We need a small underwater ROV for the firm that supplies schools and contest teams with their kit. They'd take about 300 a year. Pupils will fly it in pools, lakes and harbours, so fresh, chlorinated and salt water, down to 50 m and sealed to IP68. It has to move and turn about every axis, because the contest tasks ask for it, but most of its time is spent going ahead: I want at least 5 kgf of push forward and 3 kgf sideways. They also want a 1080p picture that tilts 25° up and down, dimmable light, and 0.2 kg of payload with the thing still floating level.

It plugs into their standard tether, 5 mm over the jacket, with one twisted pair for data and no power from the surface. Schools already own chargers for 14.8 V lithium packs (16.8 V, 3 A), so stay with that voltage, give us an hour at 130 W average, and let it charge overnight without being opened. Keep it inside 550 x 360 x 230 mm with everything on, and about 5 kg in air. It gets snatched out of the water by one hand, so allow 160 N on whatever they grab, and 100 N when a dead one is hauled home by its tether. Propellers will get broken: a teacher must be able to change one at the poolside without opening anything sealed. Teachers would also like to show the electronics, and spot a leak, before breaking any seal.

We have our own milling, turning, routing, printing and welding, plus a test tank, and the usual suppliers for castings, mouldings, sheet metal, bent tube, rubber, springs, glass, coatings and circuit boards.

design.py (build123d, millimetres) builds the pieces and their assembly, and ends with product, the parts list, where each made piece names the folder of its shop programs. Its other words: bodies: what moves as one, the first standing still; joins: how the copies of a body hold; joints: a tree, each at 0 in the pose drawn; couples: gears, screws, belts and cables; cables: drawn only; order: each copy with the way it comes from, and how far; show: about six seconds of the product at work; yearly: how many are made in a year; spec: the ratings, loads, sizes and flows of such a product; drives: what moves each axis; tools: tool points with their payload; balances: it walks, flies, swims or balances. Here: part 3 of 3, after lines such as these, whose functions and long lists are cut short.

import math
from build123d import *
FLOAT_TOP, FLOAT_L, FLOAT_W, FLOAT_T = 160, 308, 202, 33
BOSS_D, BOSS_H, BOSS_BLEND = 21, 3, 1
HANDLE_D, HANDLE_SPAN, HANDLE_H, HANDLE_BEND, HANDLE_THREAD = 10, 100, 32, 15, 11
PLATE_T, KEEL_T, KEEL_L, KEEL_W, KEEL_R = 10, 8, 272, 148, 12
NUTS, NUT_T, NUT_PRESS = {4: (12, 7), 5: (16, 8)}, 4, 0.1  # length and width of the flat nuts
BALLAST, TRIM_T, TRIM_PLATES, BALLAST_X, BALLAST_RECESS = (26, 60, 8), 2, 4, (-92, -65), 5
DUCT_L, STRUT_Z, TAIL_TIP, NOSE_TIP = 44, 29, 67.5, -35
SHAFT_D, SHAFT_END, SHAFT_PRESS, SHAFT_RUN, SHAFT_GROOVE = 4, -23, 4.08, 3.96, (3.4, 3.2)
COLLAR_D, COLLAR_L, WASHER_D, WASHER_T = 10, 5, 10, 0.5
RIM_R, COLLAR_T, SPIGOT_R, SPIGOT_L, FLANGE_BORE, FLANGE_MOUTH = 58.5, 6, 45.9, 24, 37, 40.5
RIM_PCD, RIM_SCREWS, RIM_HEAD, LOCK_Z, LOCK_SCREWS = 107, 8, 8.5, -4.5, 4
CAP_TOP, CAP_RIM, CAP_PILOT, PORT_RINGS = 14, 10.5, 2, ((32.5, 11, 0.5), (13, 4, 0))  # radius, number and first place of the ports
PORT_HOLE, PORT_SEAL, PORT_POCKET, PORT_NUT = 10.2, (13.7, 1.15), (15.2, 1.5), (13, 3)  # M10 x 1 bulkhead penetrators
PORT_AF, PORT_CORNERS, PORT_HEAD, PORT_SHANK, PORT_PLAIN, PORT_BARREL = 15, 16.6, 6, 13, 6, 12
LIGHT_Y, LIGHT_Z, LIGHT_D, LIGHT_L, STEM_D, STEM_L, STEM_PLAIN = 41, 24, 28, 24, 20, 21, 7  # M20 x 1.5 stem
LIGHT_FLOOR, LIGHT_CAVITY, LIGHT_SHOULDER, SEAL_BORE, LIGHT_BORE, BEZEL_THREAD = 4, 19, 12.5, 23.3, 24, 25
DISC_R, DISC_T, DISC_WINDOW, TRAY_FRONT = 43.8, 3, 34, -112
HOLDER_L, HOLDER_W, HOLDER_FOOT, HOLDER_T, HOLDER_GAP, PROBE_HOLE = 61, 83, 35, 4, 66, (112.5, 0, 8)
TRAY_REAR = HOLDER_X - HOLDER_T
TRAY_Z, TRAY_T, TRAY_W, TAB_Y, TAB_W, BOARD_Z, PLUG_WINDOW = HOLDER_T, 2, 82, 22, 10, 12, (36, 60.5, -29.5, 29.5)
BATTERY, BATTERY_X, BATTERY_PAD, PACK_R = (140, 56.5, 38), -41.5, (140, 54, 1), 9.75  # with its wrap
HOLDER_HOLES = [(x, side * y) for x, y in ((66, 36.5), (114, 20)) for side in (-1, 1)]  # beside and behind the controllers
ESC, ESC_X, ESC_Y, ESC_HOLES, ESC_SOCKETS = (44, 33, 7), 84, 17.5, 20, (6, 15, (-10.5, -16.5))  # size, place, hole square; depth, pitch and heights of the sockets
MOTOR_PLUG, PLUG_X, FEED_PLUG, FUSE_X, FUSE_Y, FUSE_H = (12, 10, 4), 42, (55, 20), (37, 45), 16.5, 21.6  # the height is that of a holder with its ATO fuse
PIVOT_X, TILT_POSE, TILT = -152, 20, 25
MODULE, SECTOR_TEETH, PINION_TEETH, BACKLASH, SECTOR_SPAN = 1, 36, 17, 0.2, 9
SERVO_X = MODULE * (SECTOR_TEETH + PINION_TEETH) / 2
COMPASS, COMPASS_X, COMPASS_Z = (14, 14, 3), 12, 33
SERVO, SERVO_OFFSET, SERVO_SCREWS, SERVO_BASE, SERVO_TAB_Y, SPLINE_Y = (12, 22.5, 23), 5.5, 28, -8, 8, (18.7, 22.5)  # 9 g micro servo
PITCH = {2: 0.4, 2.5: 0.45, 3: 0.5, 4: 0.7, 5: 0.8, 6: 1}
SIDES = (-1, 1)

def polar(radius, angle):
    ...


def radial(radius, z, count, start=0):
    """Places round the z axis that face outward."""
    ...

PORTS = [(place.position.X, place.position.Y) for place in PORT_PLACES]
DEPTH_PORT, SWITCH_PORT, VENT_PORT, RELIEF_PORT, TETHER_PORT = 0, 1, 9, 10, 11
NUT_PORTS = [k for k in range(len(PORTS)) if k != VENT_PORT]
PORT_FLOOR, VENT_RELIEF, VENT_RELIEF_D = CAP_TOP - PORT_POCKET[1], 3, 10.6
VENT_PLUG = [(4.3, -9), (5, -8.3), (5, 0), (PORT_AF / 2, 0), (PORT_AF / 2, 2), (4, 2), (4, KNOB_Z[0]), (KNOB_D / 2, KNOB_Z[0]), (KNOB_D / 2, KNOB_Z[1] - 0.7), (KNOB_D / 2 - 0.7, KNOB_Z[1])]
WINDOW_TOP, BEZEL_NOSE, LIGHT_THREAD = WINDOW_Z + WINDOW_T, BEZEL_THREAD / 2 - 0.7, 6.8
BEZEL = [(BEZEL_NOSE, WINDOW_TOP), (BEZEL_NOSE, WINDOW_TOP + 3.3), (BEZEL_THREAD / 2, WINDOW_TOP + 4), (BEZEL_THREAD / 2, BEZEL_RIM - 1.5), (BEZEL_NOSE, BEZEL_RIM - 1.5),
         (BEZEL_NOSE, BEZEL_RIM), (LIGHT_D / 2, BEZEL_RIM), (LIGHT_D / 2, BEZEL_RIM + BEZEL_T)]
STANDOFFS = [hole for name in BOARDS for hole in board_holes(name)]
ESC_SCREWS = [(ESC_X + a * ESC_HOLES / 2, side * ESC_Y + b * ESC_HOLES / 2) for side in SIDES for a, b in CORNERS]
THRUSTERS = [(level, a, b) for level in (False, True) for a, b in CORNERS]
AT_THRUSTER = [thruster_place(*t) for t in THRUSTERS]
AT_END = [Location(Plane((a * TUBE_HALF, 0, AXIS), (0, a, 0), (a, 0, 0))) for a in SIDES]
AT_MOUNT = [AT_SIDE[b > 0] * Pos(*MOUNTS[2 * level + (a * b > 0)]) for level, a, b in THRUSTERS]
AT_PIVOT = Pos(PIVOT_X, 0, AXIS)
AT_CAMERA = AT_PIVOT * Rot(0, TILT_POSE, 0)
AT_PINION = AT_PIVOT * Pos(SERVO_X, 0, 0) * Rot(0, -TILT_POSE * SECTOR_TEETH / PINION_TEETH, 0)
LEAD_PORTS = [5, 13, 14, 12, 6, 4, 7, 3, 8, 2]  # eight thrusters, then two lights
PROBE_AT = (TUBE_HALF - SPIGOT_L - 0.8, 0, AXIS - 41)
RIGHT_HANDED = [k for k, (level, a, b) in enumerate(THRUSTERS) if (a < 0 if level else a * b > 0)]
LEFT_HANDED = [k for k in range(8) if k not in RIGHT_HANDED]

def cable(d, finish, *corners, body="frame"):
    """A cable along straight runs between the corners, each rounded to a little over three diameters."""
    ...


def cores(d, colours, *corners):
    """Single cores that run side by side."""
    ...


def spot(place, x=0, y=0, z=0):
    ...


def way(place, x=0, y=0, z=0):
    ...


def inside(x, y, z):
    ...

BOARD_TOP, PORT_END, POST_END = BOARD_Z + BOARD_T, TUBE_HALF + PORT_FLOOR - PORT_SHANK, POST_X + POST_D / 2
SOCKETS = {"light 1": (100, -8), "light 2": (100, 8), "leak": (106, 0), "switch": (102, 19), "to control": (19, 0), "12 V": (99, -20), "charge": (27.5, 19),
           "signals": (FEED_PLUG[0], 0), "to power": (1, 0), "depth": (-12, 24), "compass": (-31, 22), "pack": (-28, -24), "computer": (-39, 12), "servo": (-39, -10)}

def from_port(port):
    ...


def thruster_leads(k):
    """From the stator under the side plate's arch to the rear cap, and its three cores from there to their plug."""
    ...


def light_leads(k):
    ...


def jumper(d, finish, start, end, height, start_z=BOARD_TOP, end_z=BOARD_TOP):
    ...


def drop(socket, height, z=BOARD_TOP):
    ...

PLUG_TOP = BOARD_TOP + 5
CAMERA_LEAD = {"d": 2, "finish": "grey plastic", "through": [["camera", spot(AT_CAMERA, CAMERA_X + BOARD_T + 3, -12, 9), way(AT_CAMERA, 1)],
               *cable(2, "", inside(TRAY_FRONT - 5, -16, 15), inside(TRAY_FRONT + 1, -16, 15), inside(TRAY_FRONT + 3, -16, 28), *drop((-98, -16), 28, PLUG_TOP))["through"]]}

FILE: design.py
CABLES = [
    *[lead for k in range(8) for lead in thruster_leads(k)],
    *[lead for k in range(2) for lead in light_leads(k)],
    *[cable(3.4, colour, inside(FEED_PLUG[0], y, BOARD_Z), inside(FEED_PLUG[0], y, -22), inside(ESC_X - 6, y, -22), inside(ESC_X - 6, y, -ESC[2]))
      for side in SIDES for y, colour in ((side * FEED_PLUG[1] + 3.6, "red plastic"), (side * FEED_PLUG[1] - 3.6, "black plastic"))],
    *[cable(2, "white plastic", inside(FEED_PLUG[0], 3 * side, BOARD_Z), inside(FEED_PLUG[0], 3 * side, -ESC[2] / 2), inside(ESC_X - ESC[0] / 2, 3 * side, -ESC[2] / 2)) for side in SIDES],
    *[cable(3.4, colour, inside(BATTERY_X + BATTERY[0] / 2, y, -20), inside(PLUG_X, y, -20), inside(PLUG_X, y, BOARD_Z))
      for y, colour in ((3.6, "red plastic"), (-3.6, "black plastic"))],
    cable(1.2, "yellow plastic", inside(BATTERY_X + BATTERY[0] / 2, -12.5, -20), inside(PLUG_X - 2, -12.5, -20), inside(PLUG_X - 2, -12.5, 8.5), inside(10, -12.5, 8.5),
          inside(10, -12.5, 22), *drop(SOCKETS["pack"], 22)),
    cable(2.5, "blue plastic", *from_port(TETHER_PORT), inside(TRAY_REAR, 0, 31), inside(0, 0, 31), inside(-40, -27, 28), *drop((-62, -27), 28, PLUG_TOP)),
    cable(2.6, "red plastic", *from_port(TETHER_PORT), inside(TRAY_REAR - 4, -3.5, 29), inside(SOCKETS["charge"][0], -3.5, 29), *drop(SOCKETS["charge"], 29)),
    cable(2, "white plastic", *from_port(DEPTH_PORT), inside(PORT_END - 20, 4, 32), inside(20, 4, 32), *drop(SOCKETS["depth"], 25)),
    cable(1.6, "white plastic", inside(PIVOT_X + COMPASS_X + COMPASS[0] / 2, 0, 31.5), inside(TRAY_FRONT - 16.5, 0, 31.5), inside(TRAY_FRONT - 10, 0, 19.5), inside(TRAY_FRONT, 0, 19.5),
          inside(TRAY_FRONT + 8, 0, 28), *drop(SOCKETS["compass"], 28)),
    *cores(1.3, ("yellow", "yellow"), inside(PORT_END, *PORTS[SWITCH_PORT]), *drop(SOCKETS["switch"], PORTS[SWITCH_PORT][1])),
    *cores(0.8, ("green", "white"), Vector(PROBE_AT) - (0.8, 0, 0), (PROBE_HOLE[0], *PROBE_AT[1:]), inside(*PROBE_HOLE[:2], 22), *drop(SOCKETS["leak"], 22)),
    jumper(2.5, "grey plastic", SOCKETS["to control"], SOCKETS["to power"], 26),
    *cores(1.3, ("red", "black"), *reversed(drop(SOCKETS["12 V"], 29)), *drop((-62, -17), 29, PLUG_TOP)),
    jumper(2, "grey plastic", SOCKETS["computer"], (-71.5, 12), 25.5, end_z=PLUG_TOP),
    jumper(1.6, "blue plastic", (-88, -4), (-88, -15), 25, PLUG_TOP, PLUG_TOP),
    *cores(0.9, ("brown", "red", "orange"), inside(PIVOT_X + SERVO_X + SERVO[0] / 2, -5, 13), inside(TRAY_FRONT - 1, -5, 13), inside(TRAY_FRONT + 3, -9.5, 21),
           *drop(SOCKETS["servo"], 21)),
    CAMERA_LEAD,
]


# ======== Copies, joins and the order of assembly

def nth(name, k, each_has=1):
    """The names of the copies that belong to unit number k, counted from 0."""
    return [f"{name}-{k * each_has + i + 1}" for i in range(each_has)]


def put(copies, direction=None, travel=40):
    return {"put": copies, "from": direction, "travel": travel} if direction else {"put": copies}


def propeller(k):
    return nth("Right propeller", RIGHT_HANDED.index(k)) if k in RIGHT_HANDED else nth("Left propeller", LEFT_HANDED.index(k))


def rotor(k):
    return [*nth("Rotor hub", k), *nth("Shaft", k), *nth("Thrust washer", k), *nth("Magnet ring", k), *propeller(k), *nth("Propeller screw", k, 2), *nth("Collar", k), *nth("Set screw", k)]


def thruster_steps(k):
    at = AT_THRUSTER[k]
    tail, nose, pad, inboard = way(at, z=1), way(at, z=-1), way(at, 1), way(AT_MOUNT[k], z=1)
    screws, plate = put(nth("Mount screw", k, 4), pad, 35), put(nth("Mount plate", k), inboard, 10)
    return [
        {"group": f"rotor {k + 1}", "steps": [put(nth("Rotor hub", k)), put(nth("Shaft", k), nose, 10), put(nth("Thrust washer", k), nose, 45),
                                              put(nth("Magnet ring", k), nose, 50), put(propeller(k), tail, 30), put(nth("Propeller screw", k, 2), tail, 12)]},
        {"group": f"duct {k + 1}", "steps": [put(nth("Duct", k)), put(nth("Insert", k, 4), pad, 8)]},
        {"group": f"thruster {k + 1}", "steps": [
            put(nth("Motor base", k)), put(nth("Stator", k), tail, 42),
            *[put([sleeve], end, 8) for sleeve, end in zip(nth("Sleeve bearing", k, 2), (tail, nose))],
            put([f"@rotor {k + 1}"], tail, 45), put(nth("Collar", k), nose, 10), put(nth("Set screw", k), way(at, -1), 15),
            put(nth("Nose cone", k), nose, 12), put(nth("Nose screw", k, 2), nose, 25), put([f"@duct {k + 1}"], tail, 35),
            *[put([fastener], way(at, *polar(1, 90 * i)), 14) for i, fastener in enumerate(nth("Duct screw", k, 4))],
            *([put(nth("Bracket", k - 4), pad, 10), screws, plate, put(nth("Bracket bolt", k - 4, 2), inboard, 14)] if THRUSTERS[k][0] else [plate, screws])]}]


def side_steps(s):
    return {"group": f"side {s + 1}", "steps": [put(nth("Side plate", s)), put(nth("Keel nut", s, 2) + nth("Float nut", s, 2) + nth("Mount insert", s, 8), [0, SIDES[s], 0], 12)]}


def mount_steps(k):
    outboard = way(AT_MOUNT[k], z=-1)
    return [put([f"@thruster {k + 1}"], outboard, 20), put(nth("Mount bolt", k, 2), outboard, 14)]


def light_steps(k):
    return {"group": f"light {k + 1}", "steps": [
        put(nth("Light body", k)), *[put(nth(name, k), FORE, 25) for name in ("LED board", "Reflector", "Light seal", "Light window", "Light bezel")],
        {"put": nth("Potting", 10 + k), "in_place": "poured"}]}


def penetrator_steps(k):
    return {"group": f"penetrator {k + 1}", "steps": [put(nth("Feed-through", k)), {"put": nth("Potting", k), "in_place": "poured"}]}


def flange_steps(end):
    outward = way(AT_END[end], z=1)
    return [put(nth("Flange", end)), put(nth("Tube seal", end, 2), way(AT_END[end], z=-1), 20), put(nth("Face seal", end), outward, 6)]


def lock_steps(end):
    return [put([fastener], way(AT_END[end] * at, z=1), 12) for fastener, at in zip(nth("Lock screw", end, LOCK_SCREWS), radial(0, 0, LOCK_SCREWS, 45))]


# Thrusters and lights hang on their leads from the finished, tested hull; the leads are laid into the saddles' slots, and the side plates come down over them.
# Service: the battery is charged in place, and two bolts free a thruster. For the fuses, boards and battery, four bolts free the float, the vent plug and four screws
# the tube, which is prised off at its notches and slides over the bow.
FORE, BACK, ABOVE, BELOW = [-1, 0, 0], [1, 0, 0], [0, 0, 1], [0, 0, -1]
ORDER = [
    *[step for k in range(8) for step in thruster_steps(k)], side_steps(0), side_steps(1), light_steps(0), light_steps(1),
    {"group": "front saddle", "steps": [put(["Saddle-1"]), put(nth("Saddle nut", 0, 4), BACK, 12),
                                        put(["@light 1"], FORE, 25), put(["@light 2"], FORE, 25), put(nth("Light washer", 0, 2), BACK, 14), put(nth("Light nut", 0, 2), BACK, 14)]},
    {"group": "rear saddle", "steps": [put(["Rear saddle-1"]), put(nth("Saddle nut", 1, 4), BACK, 12)]},
    {"group": "servo", "steps": [put(["Servo case-1", "Servo output-1"]), put(["Pinion-1"], [0, 1, 0], 8)]},
    {"group": "cradle", "steps": [put(["Cradle-1"]), put(["Camera-1"], way(AT_CAMERA, 1), 40), put(nth("Camera screw", 0, 4), way(AT_CAMERA, 1), 20)]},
    {"group": "camera head", "steps": [put(["Camera bracket-1"]), put(["Compass-1"], BELOW, 5), put(["@servo"], FORE, 45), put(nth("Servo screw", 0, 2), [0, -1, 0], 45),
                                       put(["Pinion screw-1"], [0, 1, 0], 20), put(["@cradle"], FORE, 30),
                                       *[put(nth("Pivot screw", s), [0, SIDES[s], 0], 12) for s in range(2)]]},
    {"group": "holder", "steps": [put(["Controller holder-1"]), put(nth("Motor controller", 0, 2), BELOW, 10), put(nth("Controller screw", 0, len(ESC_SCREWS)), BELOW, 14)]},
    {"group": "tray", "steps": [put(["Tray-1"]), put(nth("Board standoff", 0, len(STANDOFFS)), BELOW, 10), put(["@holder"], BELOW, 20),
                                put([*nth("Holder screw", 0, len(HOLDER_HOLES)), "Lead bush-1"], ABOVE, 12), put(["Battery stop-1"], BELOW, 10), put(nth("Stop screw", 0, 2), ABOVE, 12),
                                put(["Battery pad-1"], BELOW, 10), put(["Battery-1"], BELOW, 10),
                                {"put": nth("Battery strap", 0, 2), "in_place": "tied"}, put(["Desiccant-1"], BELOW, 10),
                                put(["Power board-1", "Control board-1", "Computer-1", "Modem-1"], ABOVE, 10), put(nth("Board screw", 0, len(STANDOFFS)), ABOVE, 15)]},
    *[penetrator_steps(k) for k in range(len(LEAD_PORTS))],
    {"group": "tether", "steps": [put(["Tether pigtail-1"]), put(["Tether boot-1"], FORE, 55), put(["Tether gland-1"], FORE, 40), {"put": ["Tether potting-1"], "in_place": "poured"}]},
    {"group": "cap", "steps": [put(["Rear cap-1"]), put(nth("Port seal", 0, len(PORTS)), BACK, 5), *[put([f"@penetrator {k + 1}"], BACK, 16) for k in range(len(LEAD_PORTS))],
                               put(["@tether"], BACK, 16), put(["Main switch-1", "Depth sensor-1", "Relief valve-1"], BACK, 16), put(nth("Port nut", 0, len(NUT_PORTS)), FORE, 8)]},
    {"group": "stern", "steps": [*flange_steps(1), put(["Leak probe-1"], FORE, 5), put(["@tray"], FORE, 10), put(nth("Tie rod", 0, 4), FORE, 12), put(["Disc-1"], FORE, 10),
                                 put(["@camera head"], FORE, 10), put(nth("Rod screw", 0, 4), FORE, 60), put(["@cap"], BACK, 10), put(nth("Rim screw", 1, RIM_SCREWS), BACK, 16),
                                 put(nth("Motor plug", 0, 8), BACK, 8)]},
    {"group": "bow", "steps": [*flange_steps(0), put(["Dome-1"], FORE, 10), put(["Dome ring-1"], FORE, 55), put(nth("Rim screw", 0, RIM_SCREWS), FORE, 16)]},
    {"group": "hull", "steps": [put(["Tube-1"]), put(["@stern"], BACK, 325), *lock_steps(1), put(["@bow"], FORE, 55), *lock_steps(0), put(["Vent plug-1"], BACK, 16),
                                put(nth("Liner", 0, 2) + nth("Liner", 2, 2), BELOW, 30), put(nth("Liner", 1, 2) + nth("Liner", 3, 2), ABOVE, 30)]},
    {"group": "yokes", "steps": [put(["Spine-1"]), put(["Yoke-1"], FORE, 14), put(["Yoke-2"], BACK, 14)]},
    {"group": "top", "steps": [put(["Float-1"]), put(nth("Float strip", 0, 2), BELOW, 10), put(nth("Handle sleeve", 0, 2), BELOW, 40), put(["@yokes"], BELOW, 30), put(["Handle-1"], ABOVE, 10),
                               put(nth("Handle bolt", 0, 2), BELOW, 35), put(nth("Float spacer", 0, 4), ABOVE, 56)]},
    put(["Keel-1"]), *[put([plate], ABOVE, 10) for plate in nth("Trim plate", 0, len(BALLAST_X) * TRIM_PLATES)], put(nth("Ballast", 0, len(BALLAST_X)), ABOVE, 10),
    *[put(nth(name, 0, len(BALLAST_X)), BELOW, 26) for name in ("Ballast washer", "Ballast bolt")],
    put(["@front saddle"], ABOVE, 12), put(["@rear saddle"], ABOVE, 12), put(nth("Keel bolt", 0, 4), BELOW, 24), put(["@hull"], ABOVE, 40),
    put(["@side 1"], ABOVE, 140), put(["@side 2"], ABOVE, 140), put(nth("Keel bolt", 1, 4), BELOW, 24), *[put(nth("Side bolt", s, 2), [0, SIDES[s], 0], 26) for s in range(2)],
    *[step for k in range(8) for step in mount_steps(k)], {"put": nth("Cable tie", 0, 2), "in_place": "tied"}, put(["@top"], ABOVE, 50), put(nth("Float bolt", 0, 4), ABOVE, 65),
]

# Liners, battery pad, desiccant, compass and leak probe are self-adhesive, and the LED boards are bonded with thermal epoxy
# Thermal paste lies between controllers, holder, tray and flange, and the O-rings are greased
# Machine screws outside the hull, and those in the rotors, carry a locking patch that isn't drawn
JOINS = [
    *[[a, b, how] for k in range(8) for one, many, how in (
        (nth("Motor base", k), nth("Stator", k), "glue"), (nth("Motor base", k), nth("Sleeve bearing", k, 2), "press"),
        (nth("Rotor hub", k), nth("Shaft", k), "press"), (nth("Rotor hub", k), nth("Magnet ring", k), "glue"),
        (nth("Rotor hub", k), nth("Thrust washer", k), "glue"), (nth("Duct", k), nth("Insert", k, 4), "press"),
        (nth("Motor controller", k // 4), nth("Motor plug", k), "press")) for a in many for b in one],
    *[[nut, f"Side plate-{s + 1}", "press"] for s in range(2) for nut in nth("Keel nut", s, 2) + nth("Float nut", s, 2) + nth("Mount insert", s, 8)],
    *[[nut, saddle, "press"] for k, saddle in enumerate(("Saddle-1", "Rear saddle-1")) for nut in nth("Saddle nut", k, 4)],
    *[[f"{name}-{k}", f"Light body-{k}", "glue"] for k in (1, 2) for name in ("LED board", "Reflector")],
    *[[liner, "Tube-1", "glue"] for liner in nth("Liner", 0, 8)], *[[strip, "Float-1", "glue"] for strip in nth("Float strip", 0, 2)],
    *[[f"Potting-{k + 1}", cup, "glue"] for k, cup in enumerate(nth("Feed-through", 0, len(LEAD_PORTS)) + nth("Light body", 0, 2))],
    *[[standoff, "Tray-1", "press"] for standoff in nth("Board standoff", 0, len(STANDOFFS))],
    *[[strap, held, "tie"] for strap in nth("Battery strap", 0, 2) for held in ("Battery-1", "Tray-1")],
    *[[f"Cable tie-{k}", f"Side plate-{k}", "linked"] for k in (1, 2)],
    ["Tether pigtail-1", "Tether potting-1", "glue"], ["Tether potting-1", "Tether gland-1", "glue"], ["Tether boot-1", "Tether gland-1", "glue"], ["Lead bush-1", "Controller holder-1", "press"],
    ["Desiccant-1", "Battery-1", "glue"], ["Leak probe-1", "Flange-2", "glue"], ["Battery pad-1", "Tray-1", "glue"], ["Compass-1", "Camera bracket-1", "glue"],
]

NAMES = [f"{'level' if level else 'heave'} {'fore' if a < 0 else 'aft'} {'port' if b < 0 else 'starboard'}" for level, a, b in THRUSTERS]
GEAR_RATIO = SECTOR_TEETH / PINION_TEETH


def made(name, material, finish, **more):
    return {name: {"folder": name.lower().replace(" ", "_").replace("-", "_"), "material": material, "finish": finish, **more}}


def bought(name, what, finish="stainless steel", **more):
    return {name: {"bought": what, "finish": finish, **more}}


def thread(male, d, pitch, start, end):
    return {"male": male, "d": d, "pitch": pitch, "from": list(start), "to": list(end)}


def thrust(levels, heaves, tilt):
    """Positive turns drive the vehicle the way that the tail cone points."""
    turns = dict(zip(NAMES, [*heaves, *levels]))
    return {"move": {**{name: 360 * turns[name] * (1 if k in RIGHT_HANDED else -1) for k, name in enumerate(NAMES)}, "tilt": tilt}, "seconds": 2, "steady": True}


ALUMINIUM, STAINLESS, ACETAL, BLACK, ANODISED = "aluminium 6061-T6", "stainless steel 316", "acetal (POM)", "black plastic", "#1b1b1e anodised"
PORT_THREAD = [thread(True, 10, 1, (0, 0, -PORT_PLAIN), (0, 0, -PORT_SHANK))]
MOTOR_NAME = "frameless brushless motor 2212, outer rotor, 9 teeth, 12 magnets, 420 rpm/V, 14.8 V 10 A, epoxy coated for flooded use"
SERVO_NAME = "micro servo 9 g, metal gears, 5 V, 0.2 Nm"

product = {
    "name": "Mini educational underwater ROV, eight thrusters",
    "yearly": 300,
    "pieces": {
        **made("Float", "foam", "#d2062e paint"),
        **made("Float strip", "foam", "#d2062e paint"),
        **made("Handle", STAINLESS, "polished stainless steel"),
        **made("Handle sleeve", ALUMINIUM, ANODISED),
        **made("Float spacer", ALUMINIUM, ANODISED),
        **made("Spine", "aluminium 5052-H32", ANODISED),
        **made("Keel", "HDPE", BLACK),
        **made("Side plate", "HDPE", BLACK),
        **made("Saddle", "HDPE", BLACK),
        **made("Rear saddle", "HDPE", BLACK),
        **made("Yoke", "PC", BLACK),
        **made("Liner", "rubber EPDM", "black rubber"),
        **made("Ballast", STAINLESS, "stainless steel"),
        **made("Trim plate", STAINLESS, "stainless steel"),
        **made("Bracket", ALUMINIUM, ANODISED),
        **made("Mount plate", "aluminium 5052-H32", ANODISED),
        **made("Duct", "PC", "#0c0c0f plastic"),
        **made("Motor base", "PC", "#0c0c0f plastic"),
        **made("Nose cone", "PC", "#0c0c0f plastic"),
        **made("Right propeller", "PA6-GF30", "#0c0c0f plastic"),
        **made("Left propeller", "PA6-GF30", "#0c0c0f plastic"),
        **made("Rotor hub", ALUMINIUM, ANODISED),
        **made("Shaft", STAINLESS, "stainless steel"),
        **made("Tube", "PC", "clear"),
        **made("Flange", ALUMINIUM, ANODISED),
        **made("Dome", "PC", "clear"),
        **made("Dome ring", ALUMINIUM, ANODISED),
        **made("Rear cap", ALUMINIUM, ANODISED, threads=[thread(False, 10, 1, (*PORTS[VENT_PORT], CAP_TOP - VENT_RELIEF), (*PORTS[VENT_PORT], COLLAR_T - CAP_PILOT))]),
        **made("Feed-through", ALUMINIUM, ANODISED, threads=PORT_THREAD),
        **made("Tether gland", ALUMINIUM, ANODISED, threads=PORT_THREAD),
        **made("Vent plug", ALUMINIUM, ANODISED, threads=[thread(True, 10, 1, (0, 0, 1 - VENT_RELIEF), (0, 0, VENT_PLUG[0][1]))]),
        **made("Light body", ALUMINIUM, "anodised aluminium", threads=[thread(False, BEZEL_THREAD, 1, (0, 0, LIGHT_L), (0, 0, LIGHT_L - LIGHT_THREAD)),
                                                                     thread(True, STEM_D, 1.5, (0, 0, -STEM_PLAIN), (0, 0, -STEM_L))]),
        **made("Light bezel", ALUMINIUM, "anodised aluminium", threads=[thread(True, BEZEL_THREAD, 1, (0, 0, BEZEL[3][1]), (0, 0, BEZEL[1][1]))]),
        **made("Reflector", ALUMINIUM, "polished aluminium"),
        **made("LED board", "FR4", "white plastic"),
        **made("Tray", "aluminium 5052-H32", "aluminium"),
        **made("Battery pad", "rubber EPDM", "black rubber"),
        **made("Battery stop", ACETAL, BLACK),
        **made("Disc", ACETAL, BLACK),
        **made("Tie rod", ALUMINIUM, "aluminium"),
        **made("Controller holder", ALUMINIUM, "aluminium"),
        **made("Power board", "FR4", "green plastic"),
        **made("Control board", "FR4", "green plastic"),
        **made("Camera bracket", "PA12", BLACK),
        **made("Cradle", "PA12", BLACK),
        **made("Pinion", "PA12", BLACK),
        **bought("Stator", MOTOR_NAME, "copper", grams=27),
        **bought("Magnet ring", MOTOR_NAME, "nickel", grams=18),
        **bought("Sleeve bearing", "flanged sleeve bearing 4 x 5.5 x 3, filled PPS for use under water, PV 0.74 when dry", "dark grey plastic", material="PPS-GF40", grams=0.1),
        **bought("Thrust washer", "shim washer 4 x 10 x 0.5, A4 stainless, polished", material=STAINLESS),
        **bought("Collar", "shaft collar 4 x 10 x 5, A4 stainless", material=STAINLESS, threads=[thread(False, 3, 0.5, (-COLLAR_D / 2, 0, 0), (-SHAFT_D / 2, 0, 0))]),
        **bought("Duct screw", "countersunk thread-forming screw 2.5 x 8, cross recess, A4 stainless", material=STAINLESS, threads=[thread(True, 2.5, -1.1, (0, 0, -1.3), (0, 0, -8))]),
        **bought("Set screw", "ISO4026 M3x3"),
        **bought("Propeller screw", "ISO7045 M2x6"),
        **bought("Nose screw", "TAPPING 2.2x9.5"),
        **bought("Insert", "INSERT M3x5", "brass"),
        **bought("Mount screw", "ISO4762 M3x8"),
        **bought("Mount bolt", "ISO4762 M4x10"),
        **bought("Mount insert", "INSERT M4x6", "brass"),
        **bought("Cable tie", "cable tie 2.5 x 100, black nylon", BLACK, material="PA6", grams=0.3),
        **bought("Bracket bolt", "ISO4762 M4x10"),
        **{name: {"bought": f"flat slot nut M{d}, {NUTS[d][0]} x {NUTS[d][1]} x {NUT_T}, A4 stainless", "finish": "stainless steel", "material": STAINLESS,
                  "threads": [thread(False, d, PITCH[d], (0, -NUT_T / 2, 0), (0, NUT_T / 2, 0))]} for name, d in (("Saddle nut", 4), ("Keel nut", 4), ("Float nut", 5))},
        **bought("Keel bolt", "ISO10642 M4x20"),
        **bought("Side bolt", "ISO10642 M4x20"),
        **bought("Ballast washer", "ISO7089 M6"),
        **bought("Ballast bolt", "ISO7380 M6x20"),
        **bought("Handle bolt", "ISO7380 M6x30"),
        **bought("Float bolt", "ISO4762 M5x30"),
        **bought("Tube seal", "ORING 86.5x3", "black rubber"),
        **bought("Face seal", "ORING 88x2", "black rubber"),
        **bought("Port seal", "ORING 10x1.5", "black rubber"),
        **bought("Light seal", "ORING 20x1.5", "black rubber"),
        **bought("Lock screw", "ISO7380 M3x8"),
        **bought("Rim screw", "ISO4762 M3x8"),
        **bought("Potting", "marine epoxy potting compound", BLACK, grams=0.4),
        **bought("Tether potting", "marine epoxy potting compound", BLACK, grams=1),
        **bought("Tether boot", "bend relief boot for 5 mm cable, red rubber", "#c0202c plastic", material="rubber", grams=2),
        **bought("Tether pigtail", "tether pigtail, 5 mm polyurethane, twisted pair and 2 x 0.5 mm2, with moulded four-pole wet-mate plug", "#1c1c1e plastic", grams=8),
        **bought("Port nut", "panel nut M10 x 1, 13 across flats, 3 thick, aluminium", "aluminium", material=ALUMINIUM, threads=[thread(False, 10, 1, (0, 0, 0), (0, 0, PORT_NUT[1]))]),
        **bought("Relief valve", "pressure relief valve in M10 bulkhead housing, opens at 0.7 bar, 100 m", ANODISED, grams=6, threads=PORT_THREAD),
        **bought("Main switch", "sealed rotary switch M10, 24 V 1 A, 100 m", ANODISED, grams=12, threads=PORT_THREAD),
        **bought("Depth sensor", "depth sensor MS5837-30BA in M10 housing, 3.3 V", ANODISED, grams=7, threads=PORT_THREAD),
        **bought("Light window", "toughened glass disc 21 x 4, edges ground and chamfered", "clear", material="glass", grams=3.5),
        **bought("Light washer", "shim washer DIN 988 20 x 28 x 1.5, A4 stainless", material=STAINLESS),
        **bought("Light nut", "gland locknut M20 x 1.5, 24 across flats, A4 stainless", material=STAINLESS, threads=[thread(False, STEM_D, 1.5, (0, 0, 0), (0, 0, 4))]),
        **bought("Rod screw", "ISO4762 M3x12"),
        **bought("Board standoff", "STANDOFF M2.5x8"),
        **bought("Board screw", "ISO7045 M2.5x6"),
        **bought("Stop screw", "TAPPING 2.9x9.5"),
        **bought("Holder screw", "ISO7380 M3x6"),
        **bought("Lead bush", "push-in cable bushing for an 8 mm hole, nylon", BLACK, material="PA6", grams=0.2),
        **bought("Controller screw", "ISO7045 M2x10"),
        **bought("Computer", "single-board Linux computer 40 x 40, 5 V 2 W", "blue plastic", grams=16),
        **bought("Modem", "two-wire Ethernet modem with three-port switch, 12 V 1.5 W", "blue plastic", grams=14),
        **bought("Motor controller", "four-channel reversible brushless motor controller 4 x 20 A, 2-4S, with current limit, telemetry, heat plate and plugs", "blue plastic", grams=30),
        **bought("Motor plug", "keyed three-pole crimp plug 15 A", "yellow plastic", material="PA6", grams=1),
        **bought("Compass", "compass module LIS3MDL, I2C, 3.3 V", "blue plastic", grams=1),
        **bought("Battery", "lithium-ion battery pack 4S3P 14.8 V 9 Ah 45 A, with protection board and thermistor", "blue plastic", grams=600),
        **bought("Battery strap", "hook-and-loop strap 10 mm", "black fabric", material="fabric", grams=2),
        **bought("Desiccant", "silica gel sachet 5 g", "white plastic", grams=5),
        **bought("Leak probe", "leak probe, sponge tip", "blue plastic", grams=0.3),
        **bought("Camera", "network board camera 38 x 38, 2 MP 1080p, M12 lens, 12 V 2 W", "#2a2a2e plastic", grams=22),
        **bought("Camera screw", "TAPPING 2.2x6.5"),
        **bought("Pivot screw", "shoulder screw 3 x 5 with M2 x 3.8, A2 stainless", material=STAINLESS, threads=[thread(True, 2, -0.4, (0, 0, 0), (0, 0, -3.8))]),
        **bought("Servo case", SERVO_NAME, BLACK, grams=12.5),
        **bought("Servo output", SERVO_NAME, "brass", grams=0.9, threads=[thread(False, 2.5, 0.45, (0, SPLINE_Y[1], 0), (0, SPLINE_Y[1] - 5.5, 0))]),
        **bought("Pinion screw", "ISO7045 M2.5x6"),
        **bought("Servo screw", "TAPPING 2.2x9.5"),
    },
    "bodies": {"frame": ["Keel-1"], **{f"{name} rotor": rotor(k) for k, name in enumerate(NAMES)},
               "camera": ["Cradle-1", "Camera-1", *nth("Camera screw", 0, 4), *nth("Pivot screw", 0, 2)], "pinion": ["Servo output-1", "Pinion-1", "Pinion screw-1"]},
    "joins": JOINS,
    "joints": [*[{"name": name, "type": "hinge", "on": "frame", "moves": f"{name} rotor", "at": spot(at), "axis": way(at, z=1)} for name, at in zip(NAMES, AT_THRUSTER)],
               {"name": "tilt", "type": "hinge", "on": "frame", "moves": "camera", "at": spot(AT_PIVOT), "axis": [0, 1, 0], "range": [-TILT - TILT_POSE, TILT - TILT_POSE]},
               {"name": "servo", "type": "hinge", "on": "frame", "moves": "pinion", "at": spot(AT_PINION), "axis": [0, 1, 0]}],
    "couples": [{"follows": "servo", "drive": "tilt", "ratio": -GEAR_RATIO, "between": ["Pinion-1", "Cradle-1"]}],
    # The motors are cooled by the water and run only for seconds in air.
    # A propeller of 64 x 48 (KQ 0.023 at the bollard) takes 0.14 N m at 4,500 rpm and gives about 2.1 kgf; at 5,200 rpm it takes 0.19 N m and gives 2.8 kgf
    "drives": [*[{"joint": name, "by": [*nth("Stator", k), *nth("Magnet ring", k)], "rated": 0.15, "peak": 0.2, "speed": 27000} for k, name in enumerate(NAMES)],
               {"joint": "tilt", "by": ["Servo case-1", "Servo output-1"], "rated": 0.13, "peak": 0.38, "speed": 235}],
    "tools": [{"on": "Keel-1", "at": [sum(BALLAST_X) / len(BALLAST_X), 0, KEEL_T], "payload_kg": 0.2}],
    "balances": True,
    "cables": CABLES,
    "order": ORDER,
    "show": [{"light": True, "seconds": 0.4}, thrust((0, 0, 0, 0), (-4, -4, -4, -4), -TILT - TILT_POSE), thrust((4, 4, -4, -4), (-5, -5, -5, -5), -TILT_POSE),
             thrust((8, 0, -8, 0), (-2, -2, -2, -2), TILT - TILT_POSE)],
    "spec": {"grams": 5000, "volts": 14.8, "watts": 130, "ip": 68, "run_hours": 1,
             "loads": [{"on": "Handle-1", "newtons": 160, "way": ABOVE, "at": [0, 0, FLOAT_TOP + BOSS_H + HANDLE_H]},
                       *[{"on": f"Duct-{k + 1}", "newtons": 30, "way": way(AT_THRUSTER[k], z=-1), "at": spot(AT_THRUSTER[k], z=STRUT_Z)} for k in (0, 4)]]},
}
